Survey and patrol operators need a small unmanned aircraft that stays up all day with a camera or radio payload, works from a mown strip, and travels in a van. The product is a twin-boom fixed-wing aircraft on wheels, burning the petrol that crews already carry. Users change payloads in the field and sometimes ferry it empty. If the control link or the electronics fail, it must end the flight by itself, coming down slowly with the propeller stopped. It stands outdoors in light rain, and fuel leaks must not reach the payload or the electrics.

The maker is a small airframe workshop that cuts, forms, prints and machines. It cannot lay up composite laminates, and its printer is too small for large pieces.

| Need | Target or limit |
|---|---|
| Production | 30 a year |
| Wingspan | 3.85 m at most |
| Length and height, ready to fly | 3.1 m and 1.15 m at most |
| Longest piece when packed | 2.3 m |
| Take-off mass | 60 kg at most |
| Payload | 15 kg, 220 × 200 × 300 mm |
| Payload interface | M6 threads, three by three, 100 × 80 mm apart; 7.4 V, 2 A |
| Endurance with that payload | 10 h at its economical speed |
| Fast cruise | 120 km/h |
| Take-off run | 200 m of mown grass |
| Flight loads | 3.8 g, and full tail load at 45 m/s; 1.5 times that before failure |
| Landing | 2.5 times the weight on the main wheels; half of that on one wheel alone |

**Design reasoning**

**What 60 kg has to cover**

Less 15 kg of payload, 45 kg remains for aircraft and fuel. I budget 32 kg dry and 13 kg of petrol.

With a lift-to-drag ratio of 12, drag is 60 × 9.81 / 12 = 49 N. At 85 km/h and 60% propeller efficiency that takes 1.9 kW, or about 1.1 kg of petrol an hour at 0.57 kg/kWh.

The wing has 1.5 m²: a 420 mm chord out to 1,320 mm, then a taper to 240 mm. With flaps and a lift coefficient of 1.6, full-mass stall is about 20 m/s.

**Engine behind, payload ahead**

A nose engine would take the payload's place and blow exhaust along the fuselage. I put the engine behind the pod, with the propeller between the booms. The 660 mm propeller clears each boom by about 165 mm and the ground by 210 mm, or about 190 mm at full mass.

Take-off sets the engine's size. About 150 N of average thrust, less 47 N of rolling drag, gives 1.7 m/s² and a run near 140 m to 22 m/s. Half the thrust would need over 500 m. I buy a 120 cc opposed twin of 9 kW on four rubber buffers. As a two-stroke, it needs oil mixed into the crew's petrol.

The payload sits 280 mm ahead of the balance point, so an empty aircraft needs ballast. Twelve steel plates in the nose, 0.3 kg each and 1.08 m ahead of balance, replace the 15 kg. One pair comes out per 2.5 kg loaded. A payload bay at the balance point would avoid them, but the tanks need that place more, because their load changes in flight.

**Shells and skins without laminates**

The fuselage is two vacuum-formed ABS shells, 2 mm thick with 1.5° of draft, bonded over laser-cut plywood frames and tenoned floors. Petrol attacks ABS, so the lower shell is lined with epoxy. A frame with a gasketed hand-hole cover parts the tanks from the payload, and each wet bay drains through the belly.

The wing is skinned in 1 mm plywood, which bends one way only. The skins therefore part at the kink. The inner wing keeps one section, so its ribs share an outline and its leading edge is sawn from a spruce moulding. The tapering outer leading edge is printed nylon, in two lengths that fit the printer. Fins, cowl and covers are printed too. Control surfaces are routed cedar.

**Wings held by one screw each**

A one-piece wing would break the 2.3 m packing limit. Each half has a bought carbon tube, 44 × 40 mm, which slides into two aluminium blocks 92 mm apart.

At 1.5 × 3.8 g the net lift on one side is 1,440 N, centred about 0.86 m out. Where the root sleeve ends, 166 mm out, the moment is 1,440 × 0.694 = 1,000 N m. On 2,651 mm³ that is 377 MPa, against about 500 for the tube.

The inner block reacts about 11.6 kN and the outer one 13.0 kN, with 11.6 kN of shear between them. A bonded 7075 sleeve takes most of that shear: 2 × 11,600 / 336 = 69 MPa if it took all. Two 80 mm deep angle beams join the halves and share about 1,100 N m: 550,000 / 3,300 = 167 MPa at the bolt holes in their middle.

A pin 140 mm behind the spar sets the incidence and enters a stay in the fuselage side. Rows of holes let the wing shift 15 mm either way for balance.

**Carrying the booms past the spar**

The boom tube is 45 × 42 mm. Run forward over the spar, it would cut 0.5 mm into it. Stopping it behind the spar would leave too short a base for its mounts. So a turned aluminium nose continues the boom, and its 11.95 mm pin enters an eye above the spar. A saddle 143 mm behind takes one M5 bolt.

Tail load is 1,240 Pa × 0.29 m² / 2 = 180 N a boom, 1.24 m behind the saddle: 223 N m. The tube sees 223,000 / 2,157 = 103 MPa, and the front mount 1.56 kN; at 1.5 times the load, 155 MPa and 2.3 kN.

**Landing gear**

Sprung, damped legs would each need a strong point in the thin shell's side. A single 7075 leaf, 8 mm thick and 130 mm wide under the belly, needs only one, in the middle. It rocks on two bevelled blocks under an aluminium channel between two frames.

At 736 N a wheel the leaf carries 736 × 0.298 = 219 N m. On 1,178 mm³ at its bolt holes that is 186 MPa.

The nose wheel trails on a sprung fork with 31 mm of travel. The spring pulls 174 to 904 N, which holds 100 to about 470 N at the wheel. About 14% of the weight rests there.

**Servos against air loads**

One type of bought servo drives every control: 2 N m steady, 5 N m at stall, with 300:1 steel gears. With a hinge-moment coefficient of 0.3 at 45 m/s:

- Aileron: needs 1.1 N m, has 2.5.
- Elevator: needs 2.1 N m, has 2.3.
- Rudder: needs 0.6 N m, has 1.8.
- Flap, at 25 m/s: 54 N at 40 mm needs 2.2 N m, has 4.2.
- Steering: has 2.8 N m, which holds 28 N of side force at the wheel's 101 mm trail. Turning the wheel at a standstill would take about 7 N m, so it steers only while rolling.
- Parachute latch: 25 N with friction of 0.3 at 25 mm needs 0.2 N m, has 2.
- Throttle: has 2 N m for a light spindle.

**Ending a flight safely**

An unguided glide would reach the ground at 20 m/s or more, so I fit a parachute. A watchdog cuts the ignition, waits 2 s for the propeller, then frees the lid. The riser ends at a lug between the wing beams, over the balance point.

The 4.4 kN opening shock governs the two 15 × 15 mm rails under the beams: straight up, 93 N m on 337 mm³ at a bolt hole gives 275 MPa. A pull slanting aft also tilts the beams, and 66 + 76 = 142 N m gives about 420 MPa, so the rails are 7075.

**Leads and fuel**

Each servo has its own fuse. Wing leads part at a keyed plug in the root, and tail leads run inside the booms. The tanks fill and empty through a belly valve by 5 mm hose. The smaller rear tank is used first.

**Build and service order**

Frames, floors and tanks form a skeleton that is bonded into the lower shell. Gear, electronics, wing beams, engine and parachute follow while it is open. Then the upper shell goes on, then cowl, wings, tail and hatches.

Tank stoppers and hoses come out through the hand hole and the wing cover. The parachute's well lifts out after one screw. The tank vessels are built in and cannot be changed without opening the fuselage.

**Check against the brief**

- Production of 30 a year: not shown. It leaves 52 / 30 = 1.7 weeks for each, and the hours have to be worked out. The shells, skins and tanks need forms or moulds; most other pieces are cut, printed, machined or bought.
- Span: met, 3,849 mm, with only 1 mm to spare, so each aircraft is measured, and its solid tips are sanded back if it is over.
- Length and height: met, 2,791 of 3,100 and about 1,002 of 1,150 mm.
- Packing: met. The fuselage with pitot tube and spinner is longest at 2,021 of 2,300 mm.
- Mass: 59.5 kg estimated, to be weighed. Dry mass comes to 33.3 kg, over my budget. Any excess must come off the structure.
- Payload: met. The bay clears 249 × 228 × 337 mm, with nine M6 tee nuts 100 × 80 mm apart and a fused 7.4 V, 2 A socket. Through a closed belly a camera would see nothing, so the shell has an 80 × 60 mm hole under the payload floor's front right opening, and a clear 2 mm pane is bonded over it from below.
- Endurance: to be tested. The tanks hold 15.2 litres, or 11.2 kg, which allows 1.12 kg/h and not the 13 kg I budgeted. Cruise at full mass takes 1.1, so if climb and reserve don't fit, it needs larger tanks, and dry mass must give way to the added fuel.
- Fast cruise: to be tested. Propeller pitch gives 0.305 × 7,000 / 60 = 35.6 m/s against 33.3 needed, a thin margin. Failing that, it needs a coarser propeller.
- Take-off run: to be tested.
- Flight loads: to be tested. The sums above hold, but the incidence stay relies on its bond to the shell, because the frame notches alone would crush. They need aluminium doublers before release.
- Landing: to be drop-tested. The M8 axle screw would see 465 MPa if its clamped spacer and bearings took no bending. On one wheel alone, the far seat's bolts also hold 736 × 298 / 140 = 1,570 N through rubber cushions, whose squeeze has to be worked out.
- Slow descent with the propeller stopped: to be tested.
- Fuel leaks: missed in part. Payload, batteries and avionics lie ahead of the closed frame, but the wing plugs share the main tank's bay with fuel hoses, and the ignition box and the throttle and latch servos share the parachute bay with them. Those hoses and their joints must go into a closed, petrol-proof channel that drains and vents outside; its room over the tanks and beside the parachute's well has to be worked out.
- Rain: to be tested, once the hatches over the electronics have gaskets. Their 0.8 mm gaps are unsealed.

Three weak points remain. At full mass it stalls at 72 km/h with flaps down, so it cannot loiter safely below about 85 km/h. Flaps up, the stall lies nearer to that and must be measured. It has no brakes. Two plywood chocks, 60 mm high, therefore come with each aircraft and stand ahead of the main wheels while the engine starts and warms up. Each has two 50 mm spikes for the turf, and a 3 m cord at its top that tips it clear from beyond the wing tip. With all 9 kW at 60%, the propeller would push with (2 × 1.225 × 0.342 × 5,400²)^(1/3) = 290 N at a standstill, more than I trust them to hold. At 2,000 rpm instead of 7,000 it is 290 × (2/7)² = 24 N, less than the rolling drag, so the autopilot keeps the engine at idle until the crew reports the chocks clear. Should the throttle stick, the crew cuts the ignition by radio. After landing, the 47 N of rolling drag alone would stop it from 22 m/s in 60 × 22² / (2 × 47) = 309 m, so it needs a longer strip to land than to take off. This stays open: the main wheels need brakes, unless the buyer, still to be asked, has the length. With neither payload nor ballast it balances only about 27 mm ahead of the main axle, so payload goes in before plates come out. Since a light push on the tail could still tip it back, a padded plywood stand, 280 mm high, comes with it and goes under the tail frame for every payload change. The belly there is 304 mm up with the leaf unloaded, but only about 288 mm at full mass, when the leaf gives some 12 mm at the axle. The propeller behind it clears at most 210 mm, so the stand must be gone before the engine starts. As a reminder, its red strap is tied round a blade.

Open points, not yet in the model that follows:

- Hose channel: holds up release, and the mass limit leaves only 0.5 kg for it, the gaskets, the doublers and any brakes.
- Chocks, tail stand, hatch gaskets and stay doublers: still to be drawn.
- Wheel brakes: to be drawn too, unless the buyer has the longer strip.

design.py (build123d, millimetres) builds the pieces and their assembly, and ends with product, the parts list, where each made piece names the folder of its shop programs. Its other words: bodies: what moves as one, the first standing still; joins: how the copies of a body hold; joints: a tree, each at 0 in the pose drawn; stops: copies that meet at the end of a range; loops: pins that close a linkage; rolls: how it runs on the floor; springs: their two ends; cables: drawn only; order: each copy with the way it comes from, and how far; show: about six seconds of the product at work; along: threaded on before the wire is fixed; carries: the load of its use; yearly: how many are made in a year; spec: the ratings, loads, sizes and flows of such a product; drives: what moves each axis; tools: tool points with their payload; balances: it walks, flies, swims or balances. Part 1 of 5:

FILE: design.py
"""Twin-boom pusher UAV, 3.85 m span: x aft from the nose, y to the right wing, z up from the runway."""

import functools
import math

from build123d import *


SIDES = (1, -1)  # right, left
BOND, PRESS, SOCKET_PLAY = 0.1, 0.01, 0.25  # glue line; interference of a bearing's outer ring; play of a printed spigot in its tube
SEAM_GAP, SEAM_BOND = 0.8, 0.15  # gap round the hatches; glue line between two formed halves
PLY, THICK_PLY, LIGHT_PLY, RIB_PLY, THIN_PLY = 6, 9, 4, 3, 1
PILOT, SMALL_CLEAR = 2.2, 3.2  # holes for the small screws
HATCH_SINK, INSERT = 6.8, (4, 3, 4)  # countersink for ISO 10642 M3; heat-set insert: outside, thread, length
PITCH = {3: 0.5, 4: 0.7, 5: 0.8, 6: 1, 8: 1.25}
TAP_DRILL = {3: 2.5, 4: 3.3, 5: 4.2, 6: 5, 8: 6.8}
TENON = 24

# Fuselage
HULL_END, HULL_HALF, HULL_TOP, HULL_BOTTOM, SEAM = 1725, 143, 674, 304, 432
WALL = 2
DRAFT = 1.5
LEAN = math.tan(math.radians(DRAFT))
NOSE, NOSE_PLAN, NOSE_BELLY, NOSE_FULL = 700, 490, 320, 2.5  # lengths over which top, sides and belly fair in, and how full they are
TOP_R, BELLY_R = 35, 55
HATCH_X, HATCH_Z, HATCH_R = (348, 1040), 556, 22
HATCH_SCREWS, HATCH_SCREW_Z, HATCH_STRINGER, HATCH_LUG_R = (520, 760, 1000), 564, (500, 14, 4), 6
NOSE_HATCH = ((72, 50), (150, 78), (241, 99))  # x, half width
NOSE_HATCH_SCREWS = (81, 233)
COVER_X, COVER_HALF = (1160, 1315), 114
COVER_SCREWS = [(x, y) for x in (COVER_X[0] + 7, COVER_X[1] - 7) for y in (-80, 80)]
LID_X, LID_HALF, LID_BAR = (1365, 1681), 100, 4
LID_HINGE = (sum(LID_X) / 2, LID_HALF - LID_BAR - SEAM_GAP, HULL_TOP - LID_BAR)  # along the right edge, so that the open lid stands edge-on to the air
LID_LUG, LID_OPENS, LID_COAMING, LID_RIB, LID_PIN, LID_LEDGE = 12, 95, 32, 8, 3, 21
LID_LEVER, LID_LEVER_ANGLE = (8, 22), 35  # two levers stop the open lid: width and length
PANEL_R, SILL, SILL_LAP, SILL_LEDGE, SCREW_BOSS = 12, 2.5, 10, 6, (4.5, 7)
TEAR, RISER_GAP = (3, 1.2), 16  # the parachute's riser tears out along a groove under the roof: its width and depth
WING_SLOT = (1150, 1272, 563, 614)  # x and z; it lets the wing shift 15 either way
DUCT_TIP, DUCT_FULL, DUCT_HALF, DUCT_DEPTH = 1535, 1690, 46, 34
SWITCH_X, SWITCH_Z, SWITCH_HOLE = (600, 640, 680), 500, 23  # backup, master and ignition switches on the right side

# Frames and floors
FRAME_X, FRAME_T = (250, 780, 1040, 1282, 1398, HULL_END - THICK_PLY), (PLY, LIGHT_PLY, LIGHT_PLY, PLY, LIGHT_PLY, THICK_PLY)
BAYS = [(x + thickness, behind) for x, thickness, behind in zip(FRAME_X, FRAME_T, FRAME_X[1:])]  # equipment, payload, main tank, auxiliary tank, parachute
FLOORS = ((326, PLY, 45, 80), (323, THICK_PLY, 35, 80), (318, LIGHT_PLY, 35, 25), (340, LIGHT_PLY, 25, 25), (456, PLY, 35, 80))  # of each bay: z, thickness, y of the front and of the rear tenons
DECKS = [z + thickness for z, thickness, *_ in FLOORS]
DECK, CHUTE_DECK = DECKS[0], DECKS[-1]
TRAY_TENONS, LOW_FRAME, GEAR_FRAME_TOP = 60, (105, 536), (560, 612)
PAYLOAD_X, PAYLOAD_PITCH = 920, (100, 80)
PAYLOAD_WINDOW, CAMERA_PANE = (80, 60, 20), (100, 80, 30, 2)  # openings in the payload floor, and the pane under the belly: length, width, corner radius; the pane's thickness
CAMERA_AT = (PAYLOAD_X - PAYLOAD_PITCH[0] / 2, PAYLOAD_PITCH[1] / 2)  # a camera looks down through the floor's front right opening
STRINGER_X, STRINGER_W = 495, 20
LOOM_Y, LOOM_Z, LOOM_HOLE = 122, 480, 16
FRONT_WAY, REAR_WAY, HOSE_WAY, OVER_WING = (120, 560), (112, 622), (112, 578), 640  # y and z of the grommets ahead of and behind the tanks; z of leads and hoses over the wing box
FILTER, PLUG_LEAD, ENGINE_LEAD = (-55, 618), (88, 525), (68, 582)  # y and z of the holes in the tail frame
GROMMET_HOLE, WAY_HOLE, VENT_HOLE, DRAIN_HOLE, FILLER_D = 20, 22, 10, 6, 10
FILLER_X, VENT_X, DRAIN_X = 1440, 1480, (1056, 1268, 1343, 1560)
FILLER_PLATE, FILLER_OPENING = (84, 44, 2), 22  # valve and vent stand in a plate under the belly, clear of the shell
VENT_PIPE, VENT_DROP = (6, 5, 45), 25  # outside, bore, length; it takes a catch hose while the tanks are filled
DRAIN_STUB, DRAIN_FLANGE = (8, DRAIN_HOLE, 20), (14, 1.5)  # drips fall clear of the belly
TANK_W, TANK_H, TANK_R, TANK_WALL, TANK_PLAY, NECK_D = 256, 203.5, 20, 2.5, 3.5, 25
TANKS = {"Tank": (2, -76, 40), "Auxiliary tank": (3, -15, 16)}  # bay, and x of the neck and of the strap from its middle
STOPPER_TUBES, STOPPER_R, STOPPER_UP, STOPPER_DOWN, CLUNK = (6, 6, 4), 8, 14, 22, (12, 20)  # vent, filler and feed; their circle, and their ends above and below the neck
STOPPER_PLUG = 12  # the rubber's depth; the vent ends flush with it, so that the tank fills to there
TANK_PAD, TOP_PAD_X = (110, 15, 5), 1127  # foam, squeezed between the tanks and the rails and frames
HAND_HOLE, HAND_HOLE_Z, HAND_HOLE_LAP, GASKET, GASKET_SQUEEZE = (150, 94, 20), 597, 12, 2, 0.6  # in the wing frame, for the main tank's stopper
STRAP_W, STRAP_T, STRAP_NOTCH = 25, 1.2, 14
RAIL_X, RAIL_Y, RAIL, RAIL_TOP, RAIL_PITCH = (FRAME_X[2], BAYS[3][0]), 100, (15, 15), 544, 15
BEAM, BEAM_HALF, BEAM_BOLT, BEAM_WASHER, BEAM_WINDOW = (25, 80, 3), 130, 15, (23, 26, 4), 40
BLOCK, BLOCK_S, BLOCK_SCREW, BLOCK_THREAD, BLOCK_PLAY, BLOCK_LEAD_IN = (60, 16, 56), (26, 118), 22, 12, 0.2, 1.5
RISER_LUG_T, RISER_BOLT_Z, RISER_THREAD, RISER_EDGE = 12, (590, 612), 15, 7
EYE_Z, EYE_D, EYE_R, EYE_ROUND = 635, 14, 16, 4  # the lug's eye: height, bore, outer radius, and the radius that the riser lies on
STAY, STAY_HOLE, STAY_CLEAR = (24, 4), 10.1, 11
WELL_END, WELL_HALF, WELL_R, WELL_TOP = 1614, 87, 20, 657  # inside the parachute's well
WELL_TONGUE_Z, WELL_CLEAT, WELL_CLEAT_Y = 150, (12, 20, THICK_PLY), 6  # two tongues and one screw hold the well

# Wing: X from the leading edge, S along the span, N above the chord
WING_X, WING_Z, DIHEDRAL = 1068, 562, 4
CHORD, TIP_CHORD, KINK, TIP, TIP_CAP = 420, 240, 1320, 1916, 14
UPPER = ((0, 0), (0, 17), (55, 69), (176, 71), (302, 40), (CHORD, 1))  # Bezier poles of the aerofoil
LOWER = ((0, 0), (0, -14), (22, -24.7), (67, -22))  # flat from here to the trailing edge
FLAT = (LOWER[3][1] - LOWER[2][1]) / (LOWER[3][0] - LOWER[2][0])
SKIN, SKIN_END = THIN_PLY, 345  # birch aircraft plywood, its face grain at 45 degrees to the span
NOSE_STRIP, NOSE_WALL, PRINTED_NOSE_WALL = (6, 15), 2.5, 1.2  # the skins lap on the leading edge's strip from and to this X
STRIP = (4, 6)  # stringers under the skins
STRIPS = {"Wing stringer": ((1, 60), (1, 108), (-1, 75), (-1, 150)), "Root stringer": ((1, 156), (1, 204), (1, 244), (-1, 215)), "Flap stringer": ((1, 156), (1, 204), (1, 244))}  # skin and X
SHROUD, COVE = {1: 338, -1: 292}, {1: 325, -1: 319}  # where the upper and lower skins end at flap and aileron
ROOT = (HULL_HALF - LEAN * (WING_Z - SEAM)) / (math.cos(math.radians(DIHEDRAL)) + LEAN * math.sin(math.radians(DIHEDRAL)))
ROOT_GAP, ROOT_PLY, ROOT_RIB = 0.5, THICK_PLY, 143  # the root rib's inner face
SPAR_X, SPAR_N, SPAR_D, SPAR_BORE, SPAR_S = 122, 15, 44, 40, (16, 1606)
SPAR_NOSE, SPAR_NOSE_D, SPAR_RIM = 6, 37, SPAR_D - 0.4  # a cone that leads the spar into its blocks
SPAR_SLEEVE, SPAR_SLEEVE_BORE, SPAR_SLEEVE_FADE = 150, 34, (35, 1)  # bonded into the spar's root; over what length its wall fades, and to what thickness
WEB_X, WING_LOOM, WING_PLUG_D, RIB_TENON = 280, (172, 24), 20, (12, 16)  # the tenon's N and height
INCIDENCE, INCIDENCE_D, INCIDENCE_S, INCIDENCE_NOSE = (262, 13), 9.95, (124, 244), (7, 6)  # a pin behind the spar sets the wing's angle
FLAP_MID, FLAP_HALF, FLAP_PIVOT, FLAP_ROD = 730, 586, (322, -38), (292, 8)
FLAP_HINGES = FLAP_HALF / 2
FLAP_BAYS = [k * FLAP_HINGES for k in (-1.5, -0.5, 0.5, 1.5)]
FLAP_POCKETS, FLAP_POCKET_L, POCKET_LAND, POCKET_R = ((-10, 14, 23.5), (-19, 27, 18.5), (-19, 44, 12.5), (-19, 60, 7)), FLAP_HINGES - 22, 4, 8  # from, to and depth across the flap's underside
FLAP_NOSE = ((300, -8), (298, 2), (306, 13), (322, 24))
FLAP_ROOTS, FLAP_NOTCH = (312, 345), 336
PLATE = 3  # horns and brackets
BRACKET_S = [FLAP_MID + way * FLAP_HINGES + PLATE + 0.2 for way in (-1, 1)]
RIB_S = [240, 340, *(s + (PLATE + RIB_PLY) / 2 for s in BRACKET_S), 640, 820, 925, 1175, KINK - RIB_PLY / 2]
KINK_RIB_S, OUTER_RIB_S, TIP_RIB_S, TIP_SPIGOT = KINK + RIB_PLY / 2, 1600, 1760, 12
OUTER_SPAR_X, OUTER_SPAR_S = SPAR_X - (SPAR_D + LIGHT_PLY) / 2 - BOND, 1500
AILERON_X, AILERON_R, AILERON_L, AILERON_HINGES, AILERON_WEB = 332, 16, TIP - KINK - 6, (1365, 1590, 1860), 19
FLAP_SERVO_X, FLAP_ARM, AILERON_SERVO = 200, 60, (190, 1450)

# Booms and tail; a fin's N counts from the boom's axis
BOOM_S, BOOM_N, BOOM_D, BOOM_BORE, BOOM_X = 510, 59, 45, 42, (1251, 2446)
FAIRING = ((1152, 47, 1), (1160, 48.5, 5), (1180, 52, 11), (1205, 56, 17), (1230, 58.4, 21), (BOOM_X[0], BOOM_N, BOOM_D / 2))  # x, N, radius
BOOM_ROOT = BOOM_X[0] - WING_X  # the X of the tube's front end
SADDLE_X, SADDLE, SADDLE_SEAT, SADDLE_TENONS = 265, (48, 10), (26, 41), ((8, 15), (25, 32))  # a boom's rear mount: span and thickness, the seat's width and top, the N from and to which its tenons reach
BOOM_EYE, BOOM_EYE_N, BOOM_EYE_LEAD_IN = (12, 19, 12), 53, 0.5  # its front mount, over the spar and inside the fairing: bore, width and length
BOOM_COLLAR_WALL, BOOM_COLLAR_TOP, BOOM_COLLAR_FILLET = 2, 40, 10.5  # the eye stands on a collar round the spar
BOOM_RIB_S = [BOOM_S + way * (SADDLE[0] + PLY) / 2 for way in (-1, 1)]
BOOM_PLUG, BOOM_BOLT_HOLE, FIN_SCREW_X = (BOOM_BORE - 2 * BOND, 25, 12), 11, BOOM_X[1] - 40
BOOM_SKIRT, BOOM_SKIRT_BORE, BOOM_SPIGOT = 15, (37, BOOM_PLUG[0] - 2), 50  # the plug's skirts and the nose's spigot fade out in the tube: their lengths, and their bore at root and mouth
BOOM_CONE, BOOM_CONE_BORE = (38, 31, 31), ((BOOM_SKIRT_BORE[0], 4), (33, -1), (29, -18))  # the nose ahead of the tube: both diameters and the length; its bore's diameters and their places
BOOM_DOWEL, BOOM_DOWEL_X, BOOM_DOWEL_SUNK = (5, 8), 195, 0.3  # sets the nose's depth and angle in the tube
BOOM_BUSH, BOOM_BUSH_FLANGE = (12, 10, 6), (15, 1)  # guards the tail's leads where they enter the nose: outside, bore and length
BOOM_LEAD_HOLE = BOOM_BUSH[0] + BOND
BOOM_PIN_D, BOOM_PIN_ROOT, BOOM_PIN_NOSE = BOOM_EYE[0] - 0.05, 18, (9, 3)  # the pin on that nose, and its lead-in
BOOM_PIN_X = (SPAR_X - BOOM_EYE[2] / 2 - BOOM_PIN_NOSE[1], SPAR_X + BOOM_EYE[2] / 2 + 1)
FAIRING_WALL = 1.6
FIN = ((-74, 2506, 14.5), (0, 2447, 17), (346, 2636, 8.5))  # N, leading edge, half thickness
FIN_SPAR, FIN_RIBS = 2642, (21, 110, 200)
FIN_WALL, FIN_SPIGOT, FIN_CONE, FIN_IN_PRINTER = 1.1, 80, 78, 45
RUDDER_X, RUDDER_R, TAIL_END, RUDDER_HINGES = 2728, 6.5, 2790, (10, 160, 310)
FIN_END = RUDDER_X - RUDDER_R - 1
RUDDER_SERVO_X, RUDDER_HORN_N = 2625, -40
TAIL_X, TAIL_HALF = 2464, 482
TAIL = ((0, 0), (0, 11), (35, 26.6), (117, 20.5))
TAIL_WEB, TAIL_COVE, TAIL_SPAR_X, TAIL_SPAR_D, TAIL_SPIGOT, TAIL_LOOM = 205, 219, 78, 20, 20, (121, 0)
TAIL_RIBS, TAIL_SCREWS, TAIL_SPAR_HALF, TAIL_TENON = (-450, -275, -100, 100, 275, 450), (55, 94), 495, (0, 8)
TAIL_WEB_SLOTS = (-405, -320, -215, 215, 320, 405)
TAIL_TONGUE = (12, 10)  # each end of the web is let into a fin, and holds the tailplane at its angle: height and depth
ELEVATOR_X, ELEVATOR_R, ELEVATOR_CHORD, ELEVATOR_HALF, ELEVATOR_HINGES = 224, 12, 76, 477, (-465, -155, 155, 465)
ELEVATOR_BAYS = [k * ELEVATOR_HINGES[2] for k in (-2.5, -1.5, -0.5, 0.5, 1.5, 2.5)]
ELEVATOR_POCKETS, ELEVATOR_POCKET_L = ((5, 23, 15), (5, 38, 10.5), (5, 52, 6.5)), ELEVATOR_HINGES[2] - 20
TRAILING_HALF = 1

# Servos and linkages. Standard servo: 40 x 20 case, ear holes 49.5 x 10, 25-tooth spline
SERVO, SERVO_DOWN, SERVO_MID, SERVO_EARS, EAR_T = (40.4, 20, 36.7), 26.7, -10.1, 54.5, 2.5
EAR_HOLES = [(SERVO_MID + x, y) for x in (-24.75, 24.75) for y in (-5, 5)]
ARM, ARM_TOP = 25, 16.4
ARM_MID = ARM_TOP - PLATE / 2
BALL_W, ROD_END_L, ROD_END_THREAD = 6, 21, 10
PANEL, PANEL_SCREWS, SERVO_FRAME, SERVO_WINDOW, PANEL_AXIS = (72, 116), (56, 104), (88, 124), (62, 88), 12.7
PANEL_RIB, PANEL_PAD = (2.5, 9), (16, 24, 2)  # ribs inside, and a pad outside under each screw
HORN_DROP, HORN_TAB = 17, (24, 6)
POST_D, POST_MOVING, POST_FIXED, HINGE_NOTCH = 4.5, 20, 34, (6, 1)
STEER_SERVO_X, THROTTLE_SERVO_X, LATCH_SERVO, LATCH_ARM, LATCH_SWING = 130, 1648, (1510, -116, 645), 55, 45
LATCH_POST_X, LATCH_POST_Y, LATCH_PAD = 37, -95.2, 4  # the latch's bracket hangs from the sill's ledge, under the lid's edge
KEEL_Y, SHELF_W = 18, 72  # the throttle plate's right face, and the shelf on it

WHEEL_R, RIM_R, BEAD_R, RIM_HALF, BEAD_HALF = 74, 50, 46, 15, 12
DISH_R, BOSS_R, HUB_WEB, DISH_FILLET, RIM_STEP = 43.5, 15, 3, 3, (46, 1.5)  # the step in the dish's mouth: radius and depth
WHEEL_BEARING, STRUT_BEARING = (8, 12.5, 22, 7), (20, 23.8, 32, 7)  # 608 and 6804: bore, inner ring, outside, width
SPACER_D, SPACER_BORE, SPACER_L, STRUT_RING = 12, 8.1, 8.5, (23.5, 20.1)
BOSS_HALF = SPACER_L / 2 + WHEEL_BEARING[3]
AXLE_X, BOW_HALF, BOW_R, BOW_T, BOW_TIP_Z, BOW_W, BOW_TIP_W, BOW_TIP_R = 1343, 348, 200, 8, 52, 95, 68, 12
BOW_ROOT_W, BOW_BOLT_X, BOW_SEAT_Y = 130, 36, 70  # under the belly
BOW_BOLTS = [(a * BOW_BOLT_X, b * BOW_SEAT_Y) for a in SIDES for b in SIDES]
GEAR_HALF, GEAR_FLANGE, GEAR_SHEET, GEAR_SCREW = 86, 33, 2.5, (60, 24)  # a channel between two frames carries the bow; y and height of its screws
CLINCH, CLINCH_SHANK = {5: (6.4, 8.7, 2), 6: (8.7, 11, 4)}, 0.9  # clinch nuts: hole, body, height
RADIUS_BLOCK, RADIUS_BEVEL, RADIUS_GAP = (118, 20, 5), (5, 1.5), 0.8  # the bow rocks on two bevelled bars that reach from frame to frame
BOW_SLEEVE, BOW_HOLE, BOW_CUSHION = (9, 6.1, 12.3), 9.8, (18, 9, 5)  # the bolts are tightened on sleeves, and hold the bow by rubber
BOW_TOP = HULL_BOTTOM + WALL - RADIUS_BLOCK[2]
STRUT_X, STRUT_D, STRUT_Z, LUG_Z, PIVOT_Z = 222, 22, (110, 428), 248, 145
STRUT_BLOCK, STRUT_BLOCK_Z, STRUT_BLOCK_BORE, STRUT_BLOCK_SCREW = (50, 50, 16), (330, 416), 29, 18
TILLER, TILLER_T, TILLER_R, SHIM = 36, 10, 16, 2
STEER_STOP, STEER_PIN, STEER_PIN_X, STEER_PIN_DEPTH = 33, (5, 20), 22, 9  # two horns on the tiller meet a pin in the upper block
NOSE_DECK = STRUT_Z[1] - ARM_TOP
NOSE_TRAY_Z = NOSE_DECK - THICK_PLY
FORK_ANGLE, FORK_TIP, FORK_W, FORK_T, FORK_TRAVEL, STOP_R = 35, 61, 17, 4, 16, 18
FORK_L = (PIVOT_Z - WHEEL_R) / math.sin(math.radians(FORK_ANGLE))
FORK_HALF = BOSS_HALF + SPACER_L
COLLAR_D, COLLAR_H, COLLAR_FLAT = 27, 18, 12.5
LUG_L, LUG_D, LUG_NECK, LUG_NECK_D, LUG_THREAD, LUG_RELIEF, LUG_TOMMY = 23, 13, 19, 10, 14, (6.2, 2), 6
SPRING_D, SPRING_WIRE, SPRING_COILS, SPRING_STRETCH = 29.8, 4.8, 7.75, 4  # crossed hooks
BALLAST, BALLAST_T, BALLAST_STACK = ((70, 42), (70, 68), (100, 81), (160, 99), (160, 42)), 10, 6  # two stacks of steel plates trim the aircraft without payload; a pair comes out for each 2.5 kg of payload
BALLAST_HOLES, BALLAST_STUD = ((126, 50), (152, 50)), (BALLAST_STACK + 2) * BALLAST_T  # threaded to the head, so that the nuts clamp any number of plates
BALLAST_BOLTS = [(x, s * y) for s in SIDES for x, y in BALLAST_HOLES]
PITOT_Z, PITOT_D = 420, 5

# Engine, cowl and propeller
THRUST_Z, MOUNT_SQUARE, MOUNT_D, MOUNT_L, MOUNT_STUD, BACK_PLATE = 540, 80, 25, 20, 18, 6
MOUNT_WASHER, BLOCK_WASHER = (18, 6.4, 1.6), (15, 5.3, 1)  # ISO 7093
BALLAST_WASHER, TEE_FLANGE = (12, 6.4, 1.6), 1.3  # ISO 7089
ENGINE_X, HUB_X = HULL_END + MOUNT_L, 1926
CYLINDER_X, STAGGER, CARB_X, CARB_Z, LEVER_Y = 56, 7, 42, 58, 30  # from the engine's back plate and shaft
PROP_R, PROP_PITCH, PROP_HUB, PROP_ANGLE, PROP_BOLTS = 330, 305, 28, 45, 14.5  # six M5 on a 29 circle, 10 pilot
SPINNER_R, SPINNER_L, DISC_T = 45, 88, 3
COWL = ((HULL_END + 0.4, HULL_HALF, HULL_TOP, HULL_BOTTOM, SEAM, TOP_R, BELLY_R), (1765, 142, 673, 316, 450, 38, 60), (1810, 137, 665, 346, 480, 46, 70),
        (1855, 125, 646, 390, 510, 56, 72), (1895, 101, 619, 440, 532, 58, 62), (1922, 62, 594, 482, THRUST_Z, 46, 46))  # x, half width, top, bottom, widest line, corner radii
CHEEKS = ((1695, 166, 51), (1760, 168, 50), (1820, 163, 46), (1870, 146, 39), (1903, 118, 29), (1914, 92, 20))  # x, outer y, half height
SCOOP = ((1717, 37, 711), (1760, 38, 711), (1810, 37, 699), (1855, 33, 673), (1895, 25, 614))  # x, half width, top
COWL_WALL = 1.3
OUTLET_X, OUTLET_HALF, OUTLET_R = (1765, 1874), 116, 30  # cooling air and exhaust leave here, with room for the engine to roll on its buffers
COWL_BLOCK, COWL_PAD, COWL_SCREW_Z, COWL_SCREW_Y = (20, 20, 12), 6, (615, 470, 385), 70
SILENCER_Y, SILENCER_Z, SILENCER_D = 78, 468, 44

# Avionics: length, width, height and place of each boxed unit
UNITS = {"Autopilot": ((94, 44, 31), (490, 20, DECK)), "Telemetry radio": ((70, 34, 15), (490, 82, DECK)), "Receiver": ((46, 26, 14), (200, -80, NOSE_DECK)),
         "Backup battery": ((72, 36, 20), (370, -72, DECK)), "Air data sensor": ((36, 24, 12), (200, -46, NOSE_DECK)), "Satellite receiver": ((40, 36, 16), (200, 68, NOSE_DECK)),
         "Ignition box": ((62, 46, 26), (1648, -46, CHUTE_DECK)), "Charge regulator": ((62, 42, 22), (370, 72, DECK))}
UNIT_LUG, UNIT_TURN = 5, {"Ignition box": 90}  # it lies across, with both screws under the parachute's lid
BATTERY, BATTERY_X = (140, 70, 50), 345
BOARD, BOARD_R, BOARD_AT, BOARD_SPACER = (160, 100, 1.6), 3, (530, -62), 8
BOARD_HOLES = [(75 * a, 45 * b) for a in (-1, 0, 1) for b in (-1, 1)]
SOCKETS = {"battery": (-70, 14), "charge": (-70, -22), "master switch": (-60, 42), "backup": (-42, 42), "backup switch": (-22, 42), "latch": (16, 42), "autopilot": (48, 42),
           "payload": (-58, -42), "ignition switch": (-44, -42), "ignition": (-31, -42), "steering": (-15, -42), "throttle": (13, -42), "right wing": (32, -42), "left wing": (57, -42)}  # on the board
CHUTE, CHUTE_X, PILOT_CHUTE_D = (206, 168, 174), (BAYS[4][0] + WELL_END) / 2, 120

UP = (Align.CENTER, Align.CENTER, Align.MIN)
DOWN = (Align.CENTER, Align.CENTER, Align.MAX)
FAR = 2000


# ---------- plain shapes ----------

def polygon(points, radius=0):
    """A flat face through (x, y) points, its corners rounded."""
    face = Face(Wire.make_polygon([Vector(*p) for p in points]))
    return face.fillet_2d(radius, face.vertices()) if radius else face


def both_sides(points):
    return [*points, *((x, -y) for x, y in reversed(points))]


def disc(x, y, d):
    return Pos(x, y) * Face(Wire.make_circle(d / 2))


def rectangle(x, y, width, high):
    return Pos(x, y) * polygon(both_sides([(-width / 2, high / 2), (width / 2, high / 2)]))


def rounded(width, high, radius):
    return polygon(both_sides([(-width / 2, high / 2), (width / 2, high / 2)]), radius)


def box(x0, x1, y0, y1, z0, z1):
    (x0, x1), (y0, y1), (z0, z1) = sorted((x0, x1)), sorted((y0, y1)), sorted((z0, z1))
    return Solid.make_box(x1 - x0, y1 - y0, z1 - z0, Plane((x0, y0, z0)))


def rod(d, start, way, length):
    return Solid.make_cylinder(d / 2, length, Plane(Vector(start), z_dir=Vector(way)))


def tapped(d, start, way, depth):
    """A blind thread and the tapping hole under it."""
    return [rod(d, start, way, depth), rod(TAP_DRILL[d], start, way, depth + 2)]


def upright(face, z0, z1):
    return Solid.extrude(Pos(0, 0, z0) * face, (0, 0, z1 - z0))


def closed(edges):
    return Wire([*edges, Edge.make_line(edges[-1] @ 1, edges[0] @ 0)])


def link(a, ra, b, rb):
    """The face between two circles and their common tangents."""
    a, b = Vector(*a), Vector(*b)
    way, slant = (b - a).normalized(), math.degrees(math.acos((ra - rb) / (b - a).length))
    left, right = way.rotate(Axis.Z, slant), way.rotate(Axis.Z, -slant)
    return Face(closed([Edge.make_three_point_arc(a + left * ra, a - way * ra, a + right * ra), Edge.make_line(a + right * ra, b + right * rb),
                        Edge.make_three_point_arc(b + right * rb, b + way * rb, b + left * rb)]))


def polar(radius, degrees):
    return radius * math.cos(math.radians(degrees)), radius * math.sin(math.radians(degrees))


def between(rows, x):
    """The second column of a table, read at x."""
    (x0, y0), (x1, y1) = next((a, b) for a, b in zip(rows, rows[1:]) if b[0] >= x or b is rows[-1])
    return y0 + (y1 - y0) * (x - x0) / (x1 - x0)


def point(place, *at):
    return (place * Pos(*at)).position


def way_of(place, *way):
    return point(place, *way) - place.position


# ---------- the fuselage's lines ----------

def fair(x, length, fullness=2):
    return (1 - (1 - min(x / length, 1)) ** 2) ** (1 / fullness)


def half_outline(x, half, mid, high, ry, rz):
    """Side, corner, roof, corner and side of a section above mid (below it, if high is negative)."""
    up, high, pull = math.copysign(1, high), abs(high), 0.45
    poles = [(half - LEAN * z, z) for z in (0, high - rz, high - pull * rz)] + [(half - LEAN * high - f * ry, high) for f in (pull, 1)]
    p = [Vector(x, y, mid + up * z) for y, z in poles] + [Vector(x, -y, mid + up * z) for y, z in reversed(poles)]
    return [Edge.make_line(*p[:2]), Edge.make_bezier(*p[1:5]), Edge.make_line(*p[4:6]), Edge.make_bezier(*p[5:9]), Edge.make_line(*p[8:])]


def hull_edges(x, up, inset):
    """Half a section of the fuselage, inset from its outside: an oval at the nose, a round-cornered box further aft."""
    full, length, radius = (HULL_TOP - SEAM, NOSE, TOP_R) if up > 0 else (SEAM - HULL_BOTTOM, NOSE_BELLY, BELLY_R)
    x_in, full, radius, widest = x - inset, full - inset, radius - inset, HULL_HALF - inset
    half, high, boxy = widest * fair(x_in, NOSE_PLAN - inset), full * fair(x_in, length - inset, NOSE_FULL), fair(x_in, NOSE - inset, 1)
    return half_outline(x, half, SEAM, up * high, half * (0.85 + (radius / widest - 0.85) * boxy), high * (0.85 + (radius / full - 0.85) * boxy))


@functools.cache
def hull(up, inset, end=HULL_END):
    """The solid half of the fuselage above or below the seam."""
    stations = [inset + max((NOSE - inset) * (1 - math.cos(math.pi * k / 30)) / 2, 0.02) for k in range(31)]
    nose = Solid.make_loft([closed(hull_edges(x, up, inset)) for x in stations])
    return nose.fuse(Solid.extrude(Face(closed(hull_edges(NOSE, up, inset))), (end - NOSE, 0, 0)))


@functools.cache
def shell(up, outer=0, inner=WALL):
    return hull(up, outer).cut(hull(up, inner, HULL_END + 5))


def hull_half_width(x, z):
    """Inside the lower shell."""
    side, corner = hull_edges(x, -1, WALL + BOND / 2)[:2]
    return between([(-p.Z, p.Y) for p in (side @ 0, *(corner @ (k / 40) for k in range(41)))], -z)


def on_roof(x):
    """On the upper shell's middle line, z out of it."""
    z0, z, z1 = ((hull_edges(x + step, 1, 0)[2] @ 0).Z for step in (-1, 0, 1))
    return Plane((x, 0, z), x_dir=(2, 0, z1 - z0), z_dir=(z0 - z1, 0, 2)).location


def on_side(side, x, z, depth=0):
    """On the upper shell's flat side, z out of it."""
    return Plane((x, side * (HULL_HALF - LEAN * (z - SEAM)), z), x_dir=(1, 0, 0), z_dir=(0, side, LEAN)).location * Pos(0, 0, -depth)


def frame_face(x):
    """The inside of the fuselage at x, laid flat as (y, z)."""
    return Plane.YZ.offset(x).to_local_coords(Face(Wire(hull_edges(x, 1, WALL + BOND) + hull_edges(x, -1, WALL + BOND))))


def hatch_outline(inset=0):
    """Seen from the side."""
    x0, x1 = HATCH_X[0] + inset, HATCH_X[1] - inset
    return polygon([(x0, HATCH_Z + inset), (x1, HATCH_Z + inset), (x1, HULL_TOP + 50), (x0, HULL_TOP + 50)], HATCH_R - inset)


def across(face):
    return Solid.extrude(Plane.XZ.offset(-FAR) * face, (0, -2 * FAR, 0))


def nose_hatch_outline(inset=0):
    (x0, y0), (x1, y1), (x2, y2) = NOSE_HATCH
    return polygon(both_sides([(x0 + inset, y0 - inset), (x1, y1 - inset), (x2 - inset, y2 - inset)]), PANEL_R)


def panel_outline(xs, half, inset=0):
    return polygon(both_sides([(xs[0] + inset, half - inset), (xs[1] - inset, half - inset)]), PANEL_R)


def roof(face):
    return upright(face, SEAM + 40, HULL_TOP + 10)


def wing_slot_outline():
    x0, x1, z0, z1 = WING_SLOT
    return polygon([(x0, z0), (x1, z0), (x1, z1), (x0, z1)], 20)


def duct_outline(grow=0, end=HULL_END + 30):
    """The sunk air intake ahead of each cheek, about the thrust line."""
    face = polygon(both_sides([(DUCT_TIP - grow, 8 + grow), (DUCT_FULL, DUCT_HALF + grow), (end, DUCT_HALF + grow)]))
    return face.fillet_2d(7 + grow, face.vertices().sort_by(Axis.X)[:2])


# ---------- the aerofoils ----------

def bezier(poles, t):
    """Point and unit tangent, as complex numbers."""
    while len(poles) > 2:
        poles = [a + (b - a) * t for a, b in zip(poles, poles[1:])]
    return poles[0] + (poles[1] - poles[0]) * t, (poles[1] - poles[0]) / abs(poles[1] - poles[0])


@functools.cache
def surface_points(poles, end, inset, scale, count, start=0):
    """One side of an aerofoil from X = start to X = end (at full scale), inset from the outside."""
    up, poles = math.copysign(1, poles[1][1]), [complex(*p) for p in poles]
    first, last = (next((k / 1000 for k in range(1000) if bezier(poles, k / 1000)[0].real >= x), 1) for x in (start, end))
    spots = [bezier(poles, first + (last - first) * k / count) for k in range(count + 1)]
    p, tangent = spots[-1]
    if end > poles[-1].real + 0.01:
        spots.append((p + tangent * (end - p.real) / tangent.real, tangent))
    return [(q.real, q.imag) for q in (p * scale - 1j * t * up * inset for p, t in spots)]


def surface(poles, end, inset=0, scale=1, count=16, start=0):
    spots = surface_points(poles, end, inset, scale, count, start)
    curve = Edge.make_spline([Vector(p) for p in spots[:count + 1]], parameters=list(range(count + 1)))
    return [curve, *(Edge.make_line(spots[count], p) for p in spots[count + 1:])]


def height(poles, x, inset=0, scale=1):
    return between(surface_points(poles, CHORD, inset, scale, 80), x)


def flipped(poles):
    return tuple((x, -z) for x, z in poles)


def aerofoil(upper, lower, end, inset=0, scale=1):
    top, bottom = surface(upper, end, inset, scale), surface(lower, end, inset, scale)
    return Wire([*top, Edge.make_line(top[-1] @ 1, bottom[-1] @ 1), *bottom])


def skin_section(poles, end, scale=1):
    outer, inner = (surface(poles, end, inset, scale, start=NOSE_STRIP[0] + SEAM_BOND) for inset in (0, SKIN))
    return Wire([*outer, Edge.make_line(outer[-1] @ 1, inner[-1] @ 1), *inner, Edge.make_line(inner[0] @ 0, outer[0] @ 0)])


def nose_section(upper, lower, wall, scale=1):
    """The leading edge's strip: a crescent with a rebate for each skin."""
    (lap, end), edges = NOSE_STRIP, []
    for poles in (upper, lower):
        face, land, inside = (surface(poles, to, inset, scale, 8, start)[0] for start, to, inset in ((0, lap, 0), (lap, end, SKIN + BOND), (0, end, SKIN + BOND + wall)))
        edges += [face, Edge.make_line(face @ 1, land @ 0), land, Edge.make_line(land @ 1, inside @ 1), inside]
    return Wire(edges)


def rib_section(upper, lower, end, wall, scale=1):
    """The room inside the skins and behind the leading edge's strip."""
    step, halves = NOSE_STRIP[1] + 0.5, []
    for poles in (upper, lower):
        nose, rest = surface(poles, step, SKIN + wall + 2 * BOND, scale, 8), surface(poles, end, SKIN + BOND, scale, start=step)
        halves.append([*nose, Edge.make_line(nose[0] @ 1, rest[0] @ 0), *rest])
    return Wire([*halves[0], Edge.make_line(halves[0][-1] @ 1, halves[1][-1] @ 1), *halves[1]])


def under_skin(up, x):
    """A stringer's seat as (X, N): x along the skin, y into the wing."""
    n0, n, n1 = (height(UPPER if up > 0 else LOWER, x + step, SKIN + BOND) for step in (-2, 0, 2))
    return Pos(x, n) * Rot(0, 0, math.degrees(math.atan2(n1 - n0, 4)) + 90 + 90 * up)


def station(s):
    """The plane of a rib, as (X, N)."""
    return Plane.XZ.offset(-s)


def taper(s):
    return 1 - (1 - TIP_CHORD / CHORD) * max(s - KINK, 0) / (TIP - KINK)


def underside(x, s=0):
    return LOWER[3][1] * taper(s) + FLAT * (x - LOWER[3][0] * taper(s))


def root_s(n):
    """Where the wing meets the fuselage's side."""
    return ROOT + ROOT_GAP + n * math.tan(math.radians(DIHEDRAL - DRAFT))


def skin_plan(up, outer):
    """How a wing skin is trimmed, seen from above."""
    (s0, x0), (s1, x1) = [(s, COVE[up] * taper(s)) for s in (KINK + BOND / 2, TIP)] if outer else [(s, SHROUD[up]) for s in (ROOT - 5, KINK - BOND / 2)]
    return polygon([(-30, s0), (x0, s0), (x1, s1), (-30, s1)])


def boom_cutout():
    """In the upper skin, round the boom's root and, under the fairing, round its nose and the eye."""
    def half(x):
        return math.sqrt((BOOM_D / 2 + 0.6) ** 2 - (BOOM_N - height(UPPER, x)) ** 2) + 0.6
    x0, (bore, width, length) = BOOM_ROOT, BOOM_EYE
    nose = [(BOOM_PIN_X[0] - 1.5, bore / 2), (SPAR_X - length / 2 - 0.6, width / 2 + 0.6), (x0 - 6, BOOM_CONE[0] / 2 + 0.6)]
    return Pos(0, BOOM_S) * polygon(both_sides([*nose, (x0 - 1, half(x0)), *((x, half(x)) for x in range(x0 + 20, x0 + 101, 20)), (x0 + 118, 4)]))


def wedge(radius, length, low=-TRAILING_HALF, high=TRAILING_HALF):
    """A control surface's section about its hinge: a round nose and two flat sides."""
    def touch(z, up):
        return Vector(polar(radius, math.degrees(math.atan2(z, length) + up * math.acos(radius / math.hypot(length, z)))))
    top, bottom = touch(high, 1), touch(low, -1)
    return closed([Edge.make_line((length, high), top), Edge.make_three_point_arc(top, (-radius, 0), bottom), Edge.make_line(bottom, (length, low))])


def wedge_side(radius, length):
    """On the flat underside of a symmetric wedge, at the foot of its hinge."""
    angle = math.degrees(math.asin(radius / math.hypot(length, TRAILING_HALF)) - math.atan2(TRAILING_HALF, length))
    return Rot(0, -angle, 0) * Pos(0, 0, -radius)


def flap_section():
    foot, crest = Vector(FLAP_ROOTS[0], underside(FLAP_ROOTS[0])), Vector(FLAP_ROOTS[1], height(UPPER, FLAP_ROOTS[1]) - 1.2)
    return closed([Edge.make_line((CHORD, underside(CHORD)), foot), Edge.make_bezier(foot, *(Vector(*p) for p in FLAP_NOSE), crest), Edge.make_line(crest, UPPER[-1])])


def aileron_axis(s, side=1):
    return Vector(AILERON_X * taper(s), side * s, (underside(AILERON_X) + AILERON_R * math.hypot(1, FLAT)) * taper(s))


def aileron_section(s):
    k, at = taper(s), aileron_axis(s)
    return station(s) * (Pos(at.X, at.Z) * wedge(AILERON_R * k, CHORD * k - at.X, underside(CHORD) * k - at.Z, UPPER[-1][1] * k - at.Z))


def aileron_hinge(s, side=1):
    """On the aileron's hinge line, y along it."""
    along = (aileron_axis(TIP, side) - aileron_axis(KINK, side)) * side
    aft = along.cross(Vector(0, 0, 1))
    return Plane(aileron_axis(s, side), x_dir=aft, z_dir=aft.cross(along)).location


def flap_panel(side=1):
    """On the wing's flat underside, z into the wing."""
    return Pos(FLAP_SERVO_X, side * FLAP_MID, underside(FLAP_SERVO_X)) * Rot(0, -math.degrees(math.atan(FLAT)), 0)


def aileron_panel(side=1):
    x, s = AILERON_SERVO
    normal = Vector(-FLAT, -side * (underside(x, s + 1) - underside(x, s)), 1)
    return Plane((x, side * s, underside(x, s)), x_dir=way_of(aileron_hinge(s, side), 0, 1, 0).cross(normal), z_dir=normal).location


def aileron_horn(side=1):
    a, b = (point(aileron_panel(side).inverse(), *aileron_axis(s, side)) for s in (KINK, TIP))
    return aileron_panel(side) * Pos(a.X - a.Y * (b.X - a.X) / (b.Y - a.Y), 0, 0)


def elevator_panel():
    x, slope = TAIL_WEB - SERVO_FRAME[0] / 2 - 0.3, (TAIL[2][1] - TAIL[3][1]) / (TAIL[3][0] - TAIL[2][0])
    return Pos(x, 0, -height(TAIL, x)) * Rot(0, -math.degrees(math.atan(slope)), 0)


def panel_opening(place):
    """Seen from above: the opening for a servo panel."""
    return polygon([tuple(point(place, x * (PANEL[0] / 2 + 0.5), y * (PANEL[1] / 2 + 0.5), 0))[:2] for x, y in ((-1, -1), (1, -1), (1, 1), (-1, 1))], 6)


def bracket_slot(s):
    return Pos(WEB_X - 21, s) * polygon(both_sides([(-23, 2.5), (23, 2.5)]), 2.4)


WING = {s: Pos(WING_X, 0, WING_Z) * Rot(s * DIHEDRAL, 0, 0) for s in SIDES}
BOOM = {s: WING[s] * Pos(-WING_X, s * BOOM_S, BOOM_N) for s in SIDES}
TAILPLANE = Pos(TAIL_X, 0, BOOM[1].position.Z)
INCIDENCE_AT = {s: WING[s] * Pos(INCIDENCE[0], s * ROOT, INCIDENCE[1]) * Rot(-90 * s, 0, 0) for s in SIDES}  # on the fuselage's side, z outward along the pin
STAY_AT = {s: on_side(s, INCIDENCE_AT[s].position.X, INCIDENCE_AT[s].position.Z, WALL + BOND) for s in SIDES}
SPAR_AT = WING_X + SPAR_X
BEAM_X = (SPAR_AT - BLOCK[0] / 2 - BEAM[2], SPAR_AT + BLOCK[0] / 2)
LID_AT = Pos(LID_HINGE)
COVER_SEATS = {"Cover sill": [Pos(x, y, HULL_TOP) for x, y in COVER_SCREWS], "Nose sill": [on_roof(x) for x in NOSE_HATCH_SCREWS]}
RUDDER_SERVO = Pos(RUDDER_SERVO_X, 0, RUDDER_HORN_N + ARM_MID) * Rot(180, 0, 0)
PANEL_SERVO = Pos(SERVO_MID, -ARM_MID, PANEL_AXIS) * Rot(-90, 0, 0) * Rot(0, 0, 180)
STEER_SERVO = Pos(STEER_SERVO_X, 0, NOSE_DECK)
SHELF_TOP = THRUST_Z + CARB_Z + ARM - BALL_W / 2 - ARM_TOP
THROTTLE_SERVO = Pos(THROTTLE_SERVO_X, LEVER_Y + (PLATE + BALL_W) / 2 + ARM, SHELF_TOP) * Rot(0, 0, 90)
LATCH_AT = Pos(*LATCH_SERVO)
LATCH_SEATS = [Pos(LATCH_SERVO[0] + s * LATCH_POST_X, LATCH_POST_Y, HULL_TOP - WALL - BOND) for s in SIDES]
HOOK = point(LATCH_AT * Rot(0, 0, LATCH_ARM), ARM, 0, ARM_TOP - PLATE - 0.5)  # on the lid's hook, under the arm's tip


# ---------- fuselage shells, hatches and sills ----------

def tear_groove(x0, x1):
    return box(x0, x1, -TEAR[0] / 2, TEAR[0] / 2, HULL_TOP - WALL - 1, HULL_TOP - WALL + TEAR[1])


STAY_HOLES = {s: [Pos(k * RAIL_PITCH, 0, 0) * INCIDENCE_AT[s] for k in (-1, 0, 1)] for s in SIDES}


def make_upper_shell():
    with BuildPart() as part:
        add(shell(1))
        split(bisect_by=Plane.XY.offset(SEAM + SEAM_BOND / 2))
        add([across(hatch_outline()), across(wing_slot_outline()), across(Pos(0, THRUST_Z) * duct_outline())], mode=Mode.SUBTRACT)
        add([roof(nose_hatch_outline()), roof(panel_outline(COVER_X, COVER_HALF)), roof(panel_outline(LID_X, LID_HALF)), tear_groove(COVER_X[1], LID_X[0])], mode=Mode.SUBTRACT)
        with Locations(*STAY_HOLES[1], *STAY_HOLES[-1]):
            Cylinder(STAY_CLEAR / 2, 10, mode=Mode.SUBTRACT)
        with Locations(*[on_side(1, x, SWITCH_Z) for x in SWITCH_X]):
            Cylinder(SWITCH_HOLE / 2, 10, mode=Mode.SUBTRACT)
    return part.part


# For the filler valve, the tanks' vent, the drains of the bays that petrol can reach, the bow's radius blocks and the camera
BELLY_HOLES = [(FILLER_X, 0, FILLER_OPENING), (VENT_X, 0, FILLER_OPENING), *((x, 0, DRAIN_STUB[0] + BOND) for x in DRAIN_X)]
BELLY_SLOTS = [Pos(*CAMERA_AT) * rounded(*PAYLOAD_WINDOW),
               *(Pos(AXLE_X, s * BOW_SEAT_Y) * rounded(RADIUS_BLOCK[0] + 2 * RADIUS_GAP, RADIUS_BLOCK[1] + 2 * RADIUS_GAP, 2) for s in SIDES)]

def make_lower_shell():
    """Lined with petrol-proof epoxy, which also seals the edges of its holes."""
    with BuildPart() as part:
        add(shell(-1))
        split(bisect_by=Plane.XY.offset(SEAM - SEAM_BOND / 2), keep=Keep.BOTTOM)
        with Locations((STRUT_X, 0, HULL_BOTTOM)):
            Cylinder(STRUT_D / 2 + 1.5, 30, mode=Mode.SUBTRACT)
        add([rod(d, (x, y, HULL_BOTTOM - 1), (0, 0, 1), 5) for x, y, d in BELLY_HOLES], mode=Mode.SUBTRACT)
        add([upright(slot, HULL_BOTTOM - 1, HULL_BOTTOM + 4) for slot in BELLY_SLOTS], mode=Mode.SUBTRACT)
        add(rod(PITOT_D + BOND, (-5, 0, PITOT_Z), (1, 0, 0), 15), mode=Mode.SUBTRACT)  # for the pitot tube
    return part.part


FILLER_PLATE_X = (FILLER_X + VENT_X) / 2


def make_filler_plate():
    with BuildPart() as part:
        with BuildSketch():
            SlotOverall(*FILLER_PLATE[:2])
            for x, d in ((FILLER_X, FILLER_D + 0.2), (VENT_X, VENT_HOLE)):
                with Locations((x - FILLER_PLATE_X, 0)):
                    Circle(d / 2, mode=Mode.SUBTRACT)
        extrude(amount=FILLER_PLATE[2])
    return part.part


def make_vent_pipe():
    return ring(*VENT_PIPE)


def make_camera_pane():
    """Bonded under the belly, where a scratched one can be changed."""
    with BuildPart() as part:
        with BuildSketch():
            RectangleRounded(*CAMERA_PANE[:3])
        extrude(amount=CAMERA_PANE[3])
    return part.part


def make_drain_stub():
    """z = 0 lies on the belly, z out of it; the spigot ends flush with the inside."""
    (outer, bore, length), (flange, thickness) = DRAIN_STUB, DRAIN_FLANGE
    with BuildPart() as part:
        with Locations((0, 0, -WALL)):
            Cylinder(outer / 2, length + WALL, align=UP)
        Cylinder(flange / 2, thickness, align=UP)
        Hole(bore / 2)
    return part.part


def make_main_hatch():
    with BuildPart() as part:
        add(shell(1))
        add(across(hatch_outline(SEAM_GAP)), mode=Mode.INTERSECT)
        with Locations(*[on_side(s, x, HATCH_SCREW_Z) for s in SIDES for x in HATCH_SCREWS]):
            CounterSinkHole(SMALL_CLEAR / 2, HATCH_SINK / 2, 5, 90)
    return part.part


def make_hatch_sill():
    """The hoop under the hatch's front edge."""
    with BuildPart() as part:
        add(shell(1, WALL + BOND, WALL + 2 * SILL))
        add(box(HATCH_X[0] - 12, HATCH_X[0] + 12, -FAR, FAR, HATCH_Z - 20, FAR), mode=Mode.INTERSECT)
    return part.part


def make_hatch_hoop():
    with BuildPart() as part:
        with BuildSketch():
            add(frame_face(HATCH_X[1]))
            with Locations((0, HATCH_Z + 18)):
                Rectangle(FAR, FAR, align=(Align.CENTER, Align.MIN), mode=Mode.INTERSECT)
            with Locations((0, HATCH_Z)):
                RectangleRounded(2 * HULL_HALF - 40, 2 * (HULL_TOP - HATCH_Z) - 28, 24, mode=Mode.SUBTRACT)
        extrude(amount=PLY)
    return part.part


def make_hatch_stringer():
    """A strip under the hatch's side edge, with a tapped lug for each of its screws, about the middle screw."""
    length, width, thickness = HATCH_STRINGER
    with BuildPart() as part:
        with BuildSketch(Plane.XY.offset(-thickness)):
            Rectangle(length, width)
            with Locations(*[(x - HATCH_SCREWS[1], HATCH_SCREW_Z - HATCH_Z) for x in HATCH_SCREWS]):
                Circle(HATCH_LUG_R)
                Circle(3 / 2, mode=Mode.SUBTRACT)
        extrude(amount=thickness)
    return part.part


def make_nose_hatch():
    with BuildPart() as part:
        add(shell(1))
        add(roof(nose_hatch_outline(SEAM_GAP)), mode=Mode.INTERSECT)
        with Locations(*COVER_SEATS["Nose sill"]):
            CounterSinkHole(SMALL_CLEAR / 2, HATCH_SINK / 2, 5, 90)
    return part.part


def sill(outline, mouth, seats=()):
    """A frame bonded under an opening in the roof, with a boss for each of the cover's inserts."""
    with BuildPart() as part:
        add(shell(1, WALL + BOND, WALL + BOND + SILL))
        add(roof(outline), mode=Mode.INTERSECT)
        add(roof(mouth), mode=Mode.SUBTRACT)
        for seat in seats:
            with Locations(seat * Pos(0, 0, -WALL - 0.3)):
                Cylinder(*SCREW_BOSS, align=DOWN)
                Cylinder(INSERT[0] / 2, 24, mode=Mode.SUBTRACT)
    return part.part


def make_nose_sill():
    return sill(nose_hatch_outline(-8), nose_hatch_outline(14), COVER_SEATS["Nose sill"])


def make_wing_cover():
    """The riser lies under its groove, between two ribs."""
    ribs = HULL_TOP - WALL - 6, HULL_TOP - 1
    with BuildPart() as part:
        add(shell(1))
        add(roof(panel_outline(COVER_X, COVER_HALF, SEAM_GAP)), mode=Mode.INTERSECT)
        for s in SIDES:
            add([box(x - 1, x + 1, s * RISER_GAP / 2, s * (COVER_HALF - 18), *ribs) for x in (COVER_X[0] + 30, COVER_X[1] - 30)])
            add(box(COVER_X[0] + 18, COVER_X[1] - 18, s * RISER_GAP / 2, s * (RISER_GAP / 2 + 2), *ribs))
        add(tear_groove(COVER_X[0] + 10, COVER_X[1]), mode=Mode.SUBTRACT)
        with Locations(*COVER_SEATS["Cover sill"]):
            CounterSinkHole(SMALL_CLEAR / 2, HATCH_SINK / 2, 5, 90)
    return part.part


def riser_way():
    return box(SPAR_AT, BAYS[4][0], -RISER_GAP / 2, RISER_GAP / 2, 0, FAR)


def make_cover_sill():
    with BuildPart() as part:
        add(sill(panel_outline(COVER_X, COVER_HALF, -SILL_LAP), panel_outline(COVER_X, COVER_HALF, SILL_LEDGE), COVER_SEATS["Cover sill"]))
        add(riser_way(), mode=Mode.SUBTRACT)
    return part.part


LID_INNER = (LID_X[1] - LID_X[0]) / 2 - LID_LUG  # half the length of the hinge's bar
LID_OPEN_AT = LID_AT * Rot(LID_LEVER_ANGLE - LID_OPENS, 0, 0)  # where the levers stand when the lid is open


def make_parachute_lid():
    """Hinged along its right edge, with two stop levers, and a hook that the latch servo's arm holds down."""
    (hx, hy, _), (x, y, foot), under, bar, (wide, long) = LID_HINGE, HOOK, HULL_TOP - WALL, LID_BAR - BOND, LID_LEVER
    ends, half = (LID_X[0] + LID_LEDGE + 3, LID_X[1] - LID_LEDGE - 3), WELL_HALF - 2
    with BuildPart() as part:
        add(upright(panel_outline(LID_X, LID_HALF, SEAM_GAP), under, HULL_TOP))
        add([box(0, FAR, hy, FAR, 0, FAR), *(box(hx + s * LID_INNER, s * FAR, hy - 6, FAR, 0, FAR) for s in SIDES)], mode=Mode.SUBTRACT)
        add(LID_AT * rod(2 * bar, (-LID_INNER, 0, 0), (1, 0, 0), 2 * LID_INNER))
        add([LID_AT * Rot(LID_LEVER_ANGLE, 0, 0) * box(s * LID_INNER, s * (LID_INNER - wide), -bar, bar, -long, 0) for s in SIDES])
        add([box(*ends, at - 1, at + 1, under - LID_RIB, under) for at in (-45, 45)])  # ribs
        add([box(at - 1, at + 1, -half, half, under - LID_RIB, under) for at in (*ends, x - 13)])
        add([box(x - 16.5, x - 9.5, y - 3, y + 4, foot - 5, under), box(x - 16.5, x + 2.5, y - 3, y + 4, foot - 5, foot)])  # the hook
        add([LID_AT * rod(LID_PIN + 0.5, (s * LID_INNER, 0, 0), (-s, 0, 0), 13) for s in SIDES], mode=Mode.SUBTRACT)
    return part.part


def make_lid_sill():
    """The frame under the lid, with a coaming outside the well, the hinge's lugs and stops, and two pads for the latch's bracket."""
    (sx, sy, sz), (x, y, _), top, mouth, (wide, long) = LATCH_SERVO, HOOK, HULL_TOP - WALL - BOND, WELL_HALF + THIN_PLY + 0.3, LID_LEVER
    lug, end = LID_INNER + 0.4, LID_INNER + LID_LUG
    with BuildPart() as part:
        add(sill(panel_outline(LID_X, LID_HALF, -SILL_LAP), rectangle(LID_HINGE[0], 0, 2 * (end - LID_LEDGE), 2 * mouth)))
        add([box(BAYS[4][0] + 1, WELL_END - WELL_R, s * mouth, s * (mouth + 2), top - LID_COAMING, top - 1) for s in SIDES])
        add([LID_AT * box(s * (end + SILL_LAP - 4), s * lug, -14, 6, -7, 1) for s in SIDES])
        add([LID_AT * box(s * (end - 3), s * (LID_INNER - wide), -LID_BAR - long, -8, -12, 1) for s in SIDES])
        add([LID_AT * rod(2 * (LID_BAR - BOND), (s * lug, 0, 0), (s, 0, 0), 4) for s in SIDES])
        add([LID_AT * box(-lug, lug, -LID_BAR - 0.8, LID_BAR + 0.8, -20, 20), riser_way(), box(x - 17.5, x + 3.5, -LID_HALF, y + 4.6, 0, FAR)], mode=Mode.SUBTRACT)
        add([LID_OPEN_AT * box(s * lug, s * (LID_INNER - wide - 0.4), BOND - LID_BAR, 12, -long - 1, 0) for s in SIDES], mode=Mode.SUBTRACT)
        add([LID_AT * Rot(LID_LEVER_ANGLE, 0, 0) * box(s * lug, s * (LID_INNER - wide - 0.4), -12, LID_BAR + 0.4, -long - 1, 0) for s in SIDES], mode=Mode.SUBTRACT)
        add([LID_AT * box(s * (end - 1), s * FAR, -2.5, 2.5, -2.5, 20) for s in SIDES], mode=Mode.SUBTRACT)  # the pins go in from the ends
        add([LID_AT * rod(LID_PIN + 2 * BOND, (s * LID_INNER, 0, 0), (s, 0, 0), 2 * LID_LUG) for s in SIDES], mode=Mode.SUBTRACT)
        add(box(sx - 42, sx + 22, sy + 13, -FAR, sz, FAR), mode=Mode.SUBTRACT)
        with Locations(*LATCH_SEATS):
            Box(20, 12, LATCH_PAD, align=DOWN)
            CounterSinkHole(SMALL_CLEAR / 2, HATCH_SINK / 2, 2 * LATCH_PAD, 90)
    return part.part


LATCH_POST_H = HULL_TOP - WALL - BOND - LATCH_PAD - LATCH_SERVO[2]


def make_latch_bracket():
    """About the servo's shaft. With the well lifted out and its two screws undone, it drops under the coaming and comes out through the lid's opening."""
    r, y = SCREW_BOSS[0], LATCH_POST_Y - LATCH_SERVO[1]
    with BuildPart() as part:
        with BuildSketch(Plane.XY.offset(-PLY)):
            add(polygon([(-LATCH_POST_X - r, -13), (LATCH_POST_X - 15, -13), (LATCH_POST_X + r, y - r - 4), (LATCH_POST_X + r, y + r), (-LATCH_POST_X - r, y + r)], 3))
            with Locations((SERVO_MID, -5)):
                Rectangle(SERVO[0] + 0.6, SERVO[1] + 10.6, mode=Mode.SUBTRACT)  # open to the side, from which the servo slides in
            with Locations(*EAR_HOLES):
                Circle(PILOT / 2, mode=Mode.SUBTRACT)
        extrude(amount=PLY)
        with Locations(*[(s * LATCH_POST_X, y, LATCH_POST_H) for s in SIDES]):
            Box(2 * r, 2 * r, LATCH_POST_H + PLY, align=DOWN)
            Hole(INSERT[0] / 2, INSERT[2] + 2)
    return part.part


def make_duct():
    """The sunk ramp behind a side intake; z = 0 lies on the shell's inside."""
    end = FRAME_X[-1] - 0.2

    def ramp(deeper):
        return across(polygon([(DUCT_TIP - 20, 5), (DUCT_TIP - 20, -deeper), (DUCT_TIP, -deeper), (end + 1, 2 - DUCT_DEPTH - deeper), (end + 1, 5)]))
    with BuildPart() as part:
        add(upright(duct_outline(1.5, end), -DUCT_DEPTH - 5, 0))
        add(ramp(2), mode=Mode.INTERSECT)
        add(upright(duct_outline(10, end), -1.5, 0))
        add(upright(duct_outline(), -DUCT_DEPTH - 5, 1) & ramp(0.5), mode=Mode.SUBTRACT)
    return part.part



def frame(index, windows, holes=()):
    """A bulkhead as (y, z), mortised for the floors before and behind it. windows: (y, z, width, height, radius); holes: (y, z, diameter)."""
    mortises = [(row[2 + (bay < index)], *row[:2]) for bay, row in enumerate(FLOORS) if index - bay in (0, 1)]
    with BuildPart() as part:
        with BuildSketch():
            add(frame_face(FRAME_X[index]))
            for y, z, high in mortises + [(TRAY_TENONS, NOSE_TRAY_Z, THICK_PLY)] * (index == 0):
                with Locations(*[(s * y, z + high / 2) for s in SIDES]):
                    Rectangle(TENON + 2 * BOND, high + (4 if FRAME_T[index] > high else 2) * BOND, mode=Mode.SUBTRACT)
            if STRINGER_X < FRAME_X[index] < FRAME_X[-1]:
                with Locations(*[(s * (HULL_HALF - WALL), SEAM) for s in SIDES]):
                    Rectangle(2 * (PLY + 0.4), STRINGER_W + 2 * BOND, mode=Mode.SUBTRACT)
            if BAYS[3][0] - PLY <= FRAME_X[index] < BAYS[4][0]:
                with Locations(*[Pos(STAY_AT[s].position.Y, STAY_AT[s].position.Z) * Rot(0, 0, s * DRAFT) for s in SIDES]):
                    Rectangle(2 * (STAY[1] + BOND), STAY[0] + BOND, mode=Mode.SUBTRACT)
            for y, z, width, high, radius in windows:
                with Locations((y, z)):
                    RectangleRounded(width, high, radius, mode=Mode.SUBTRACT) if radius else Rectangle(width, high, mode=Mode.SUBTRACT)
            for y, z, d in holes:
                with Locations((y, z)):
                    Circle(d / 2, mode=Mode.SUBTRACT)
        extrude(amount=FRAME_T[index])
    return part.part
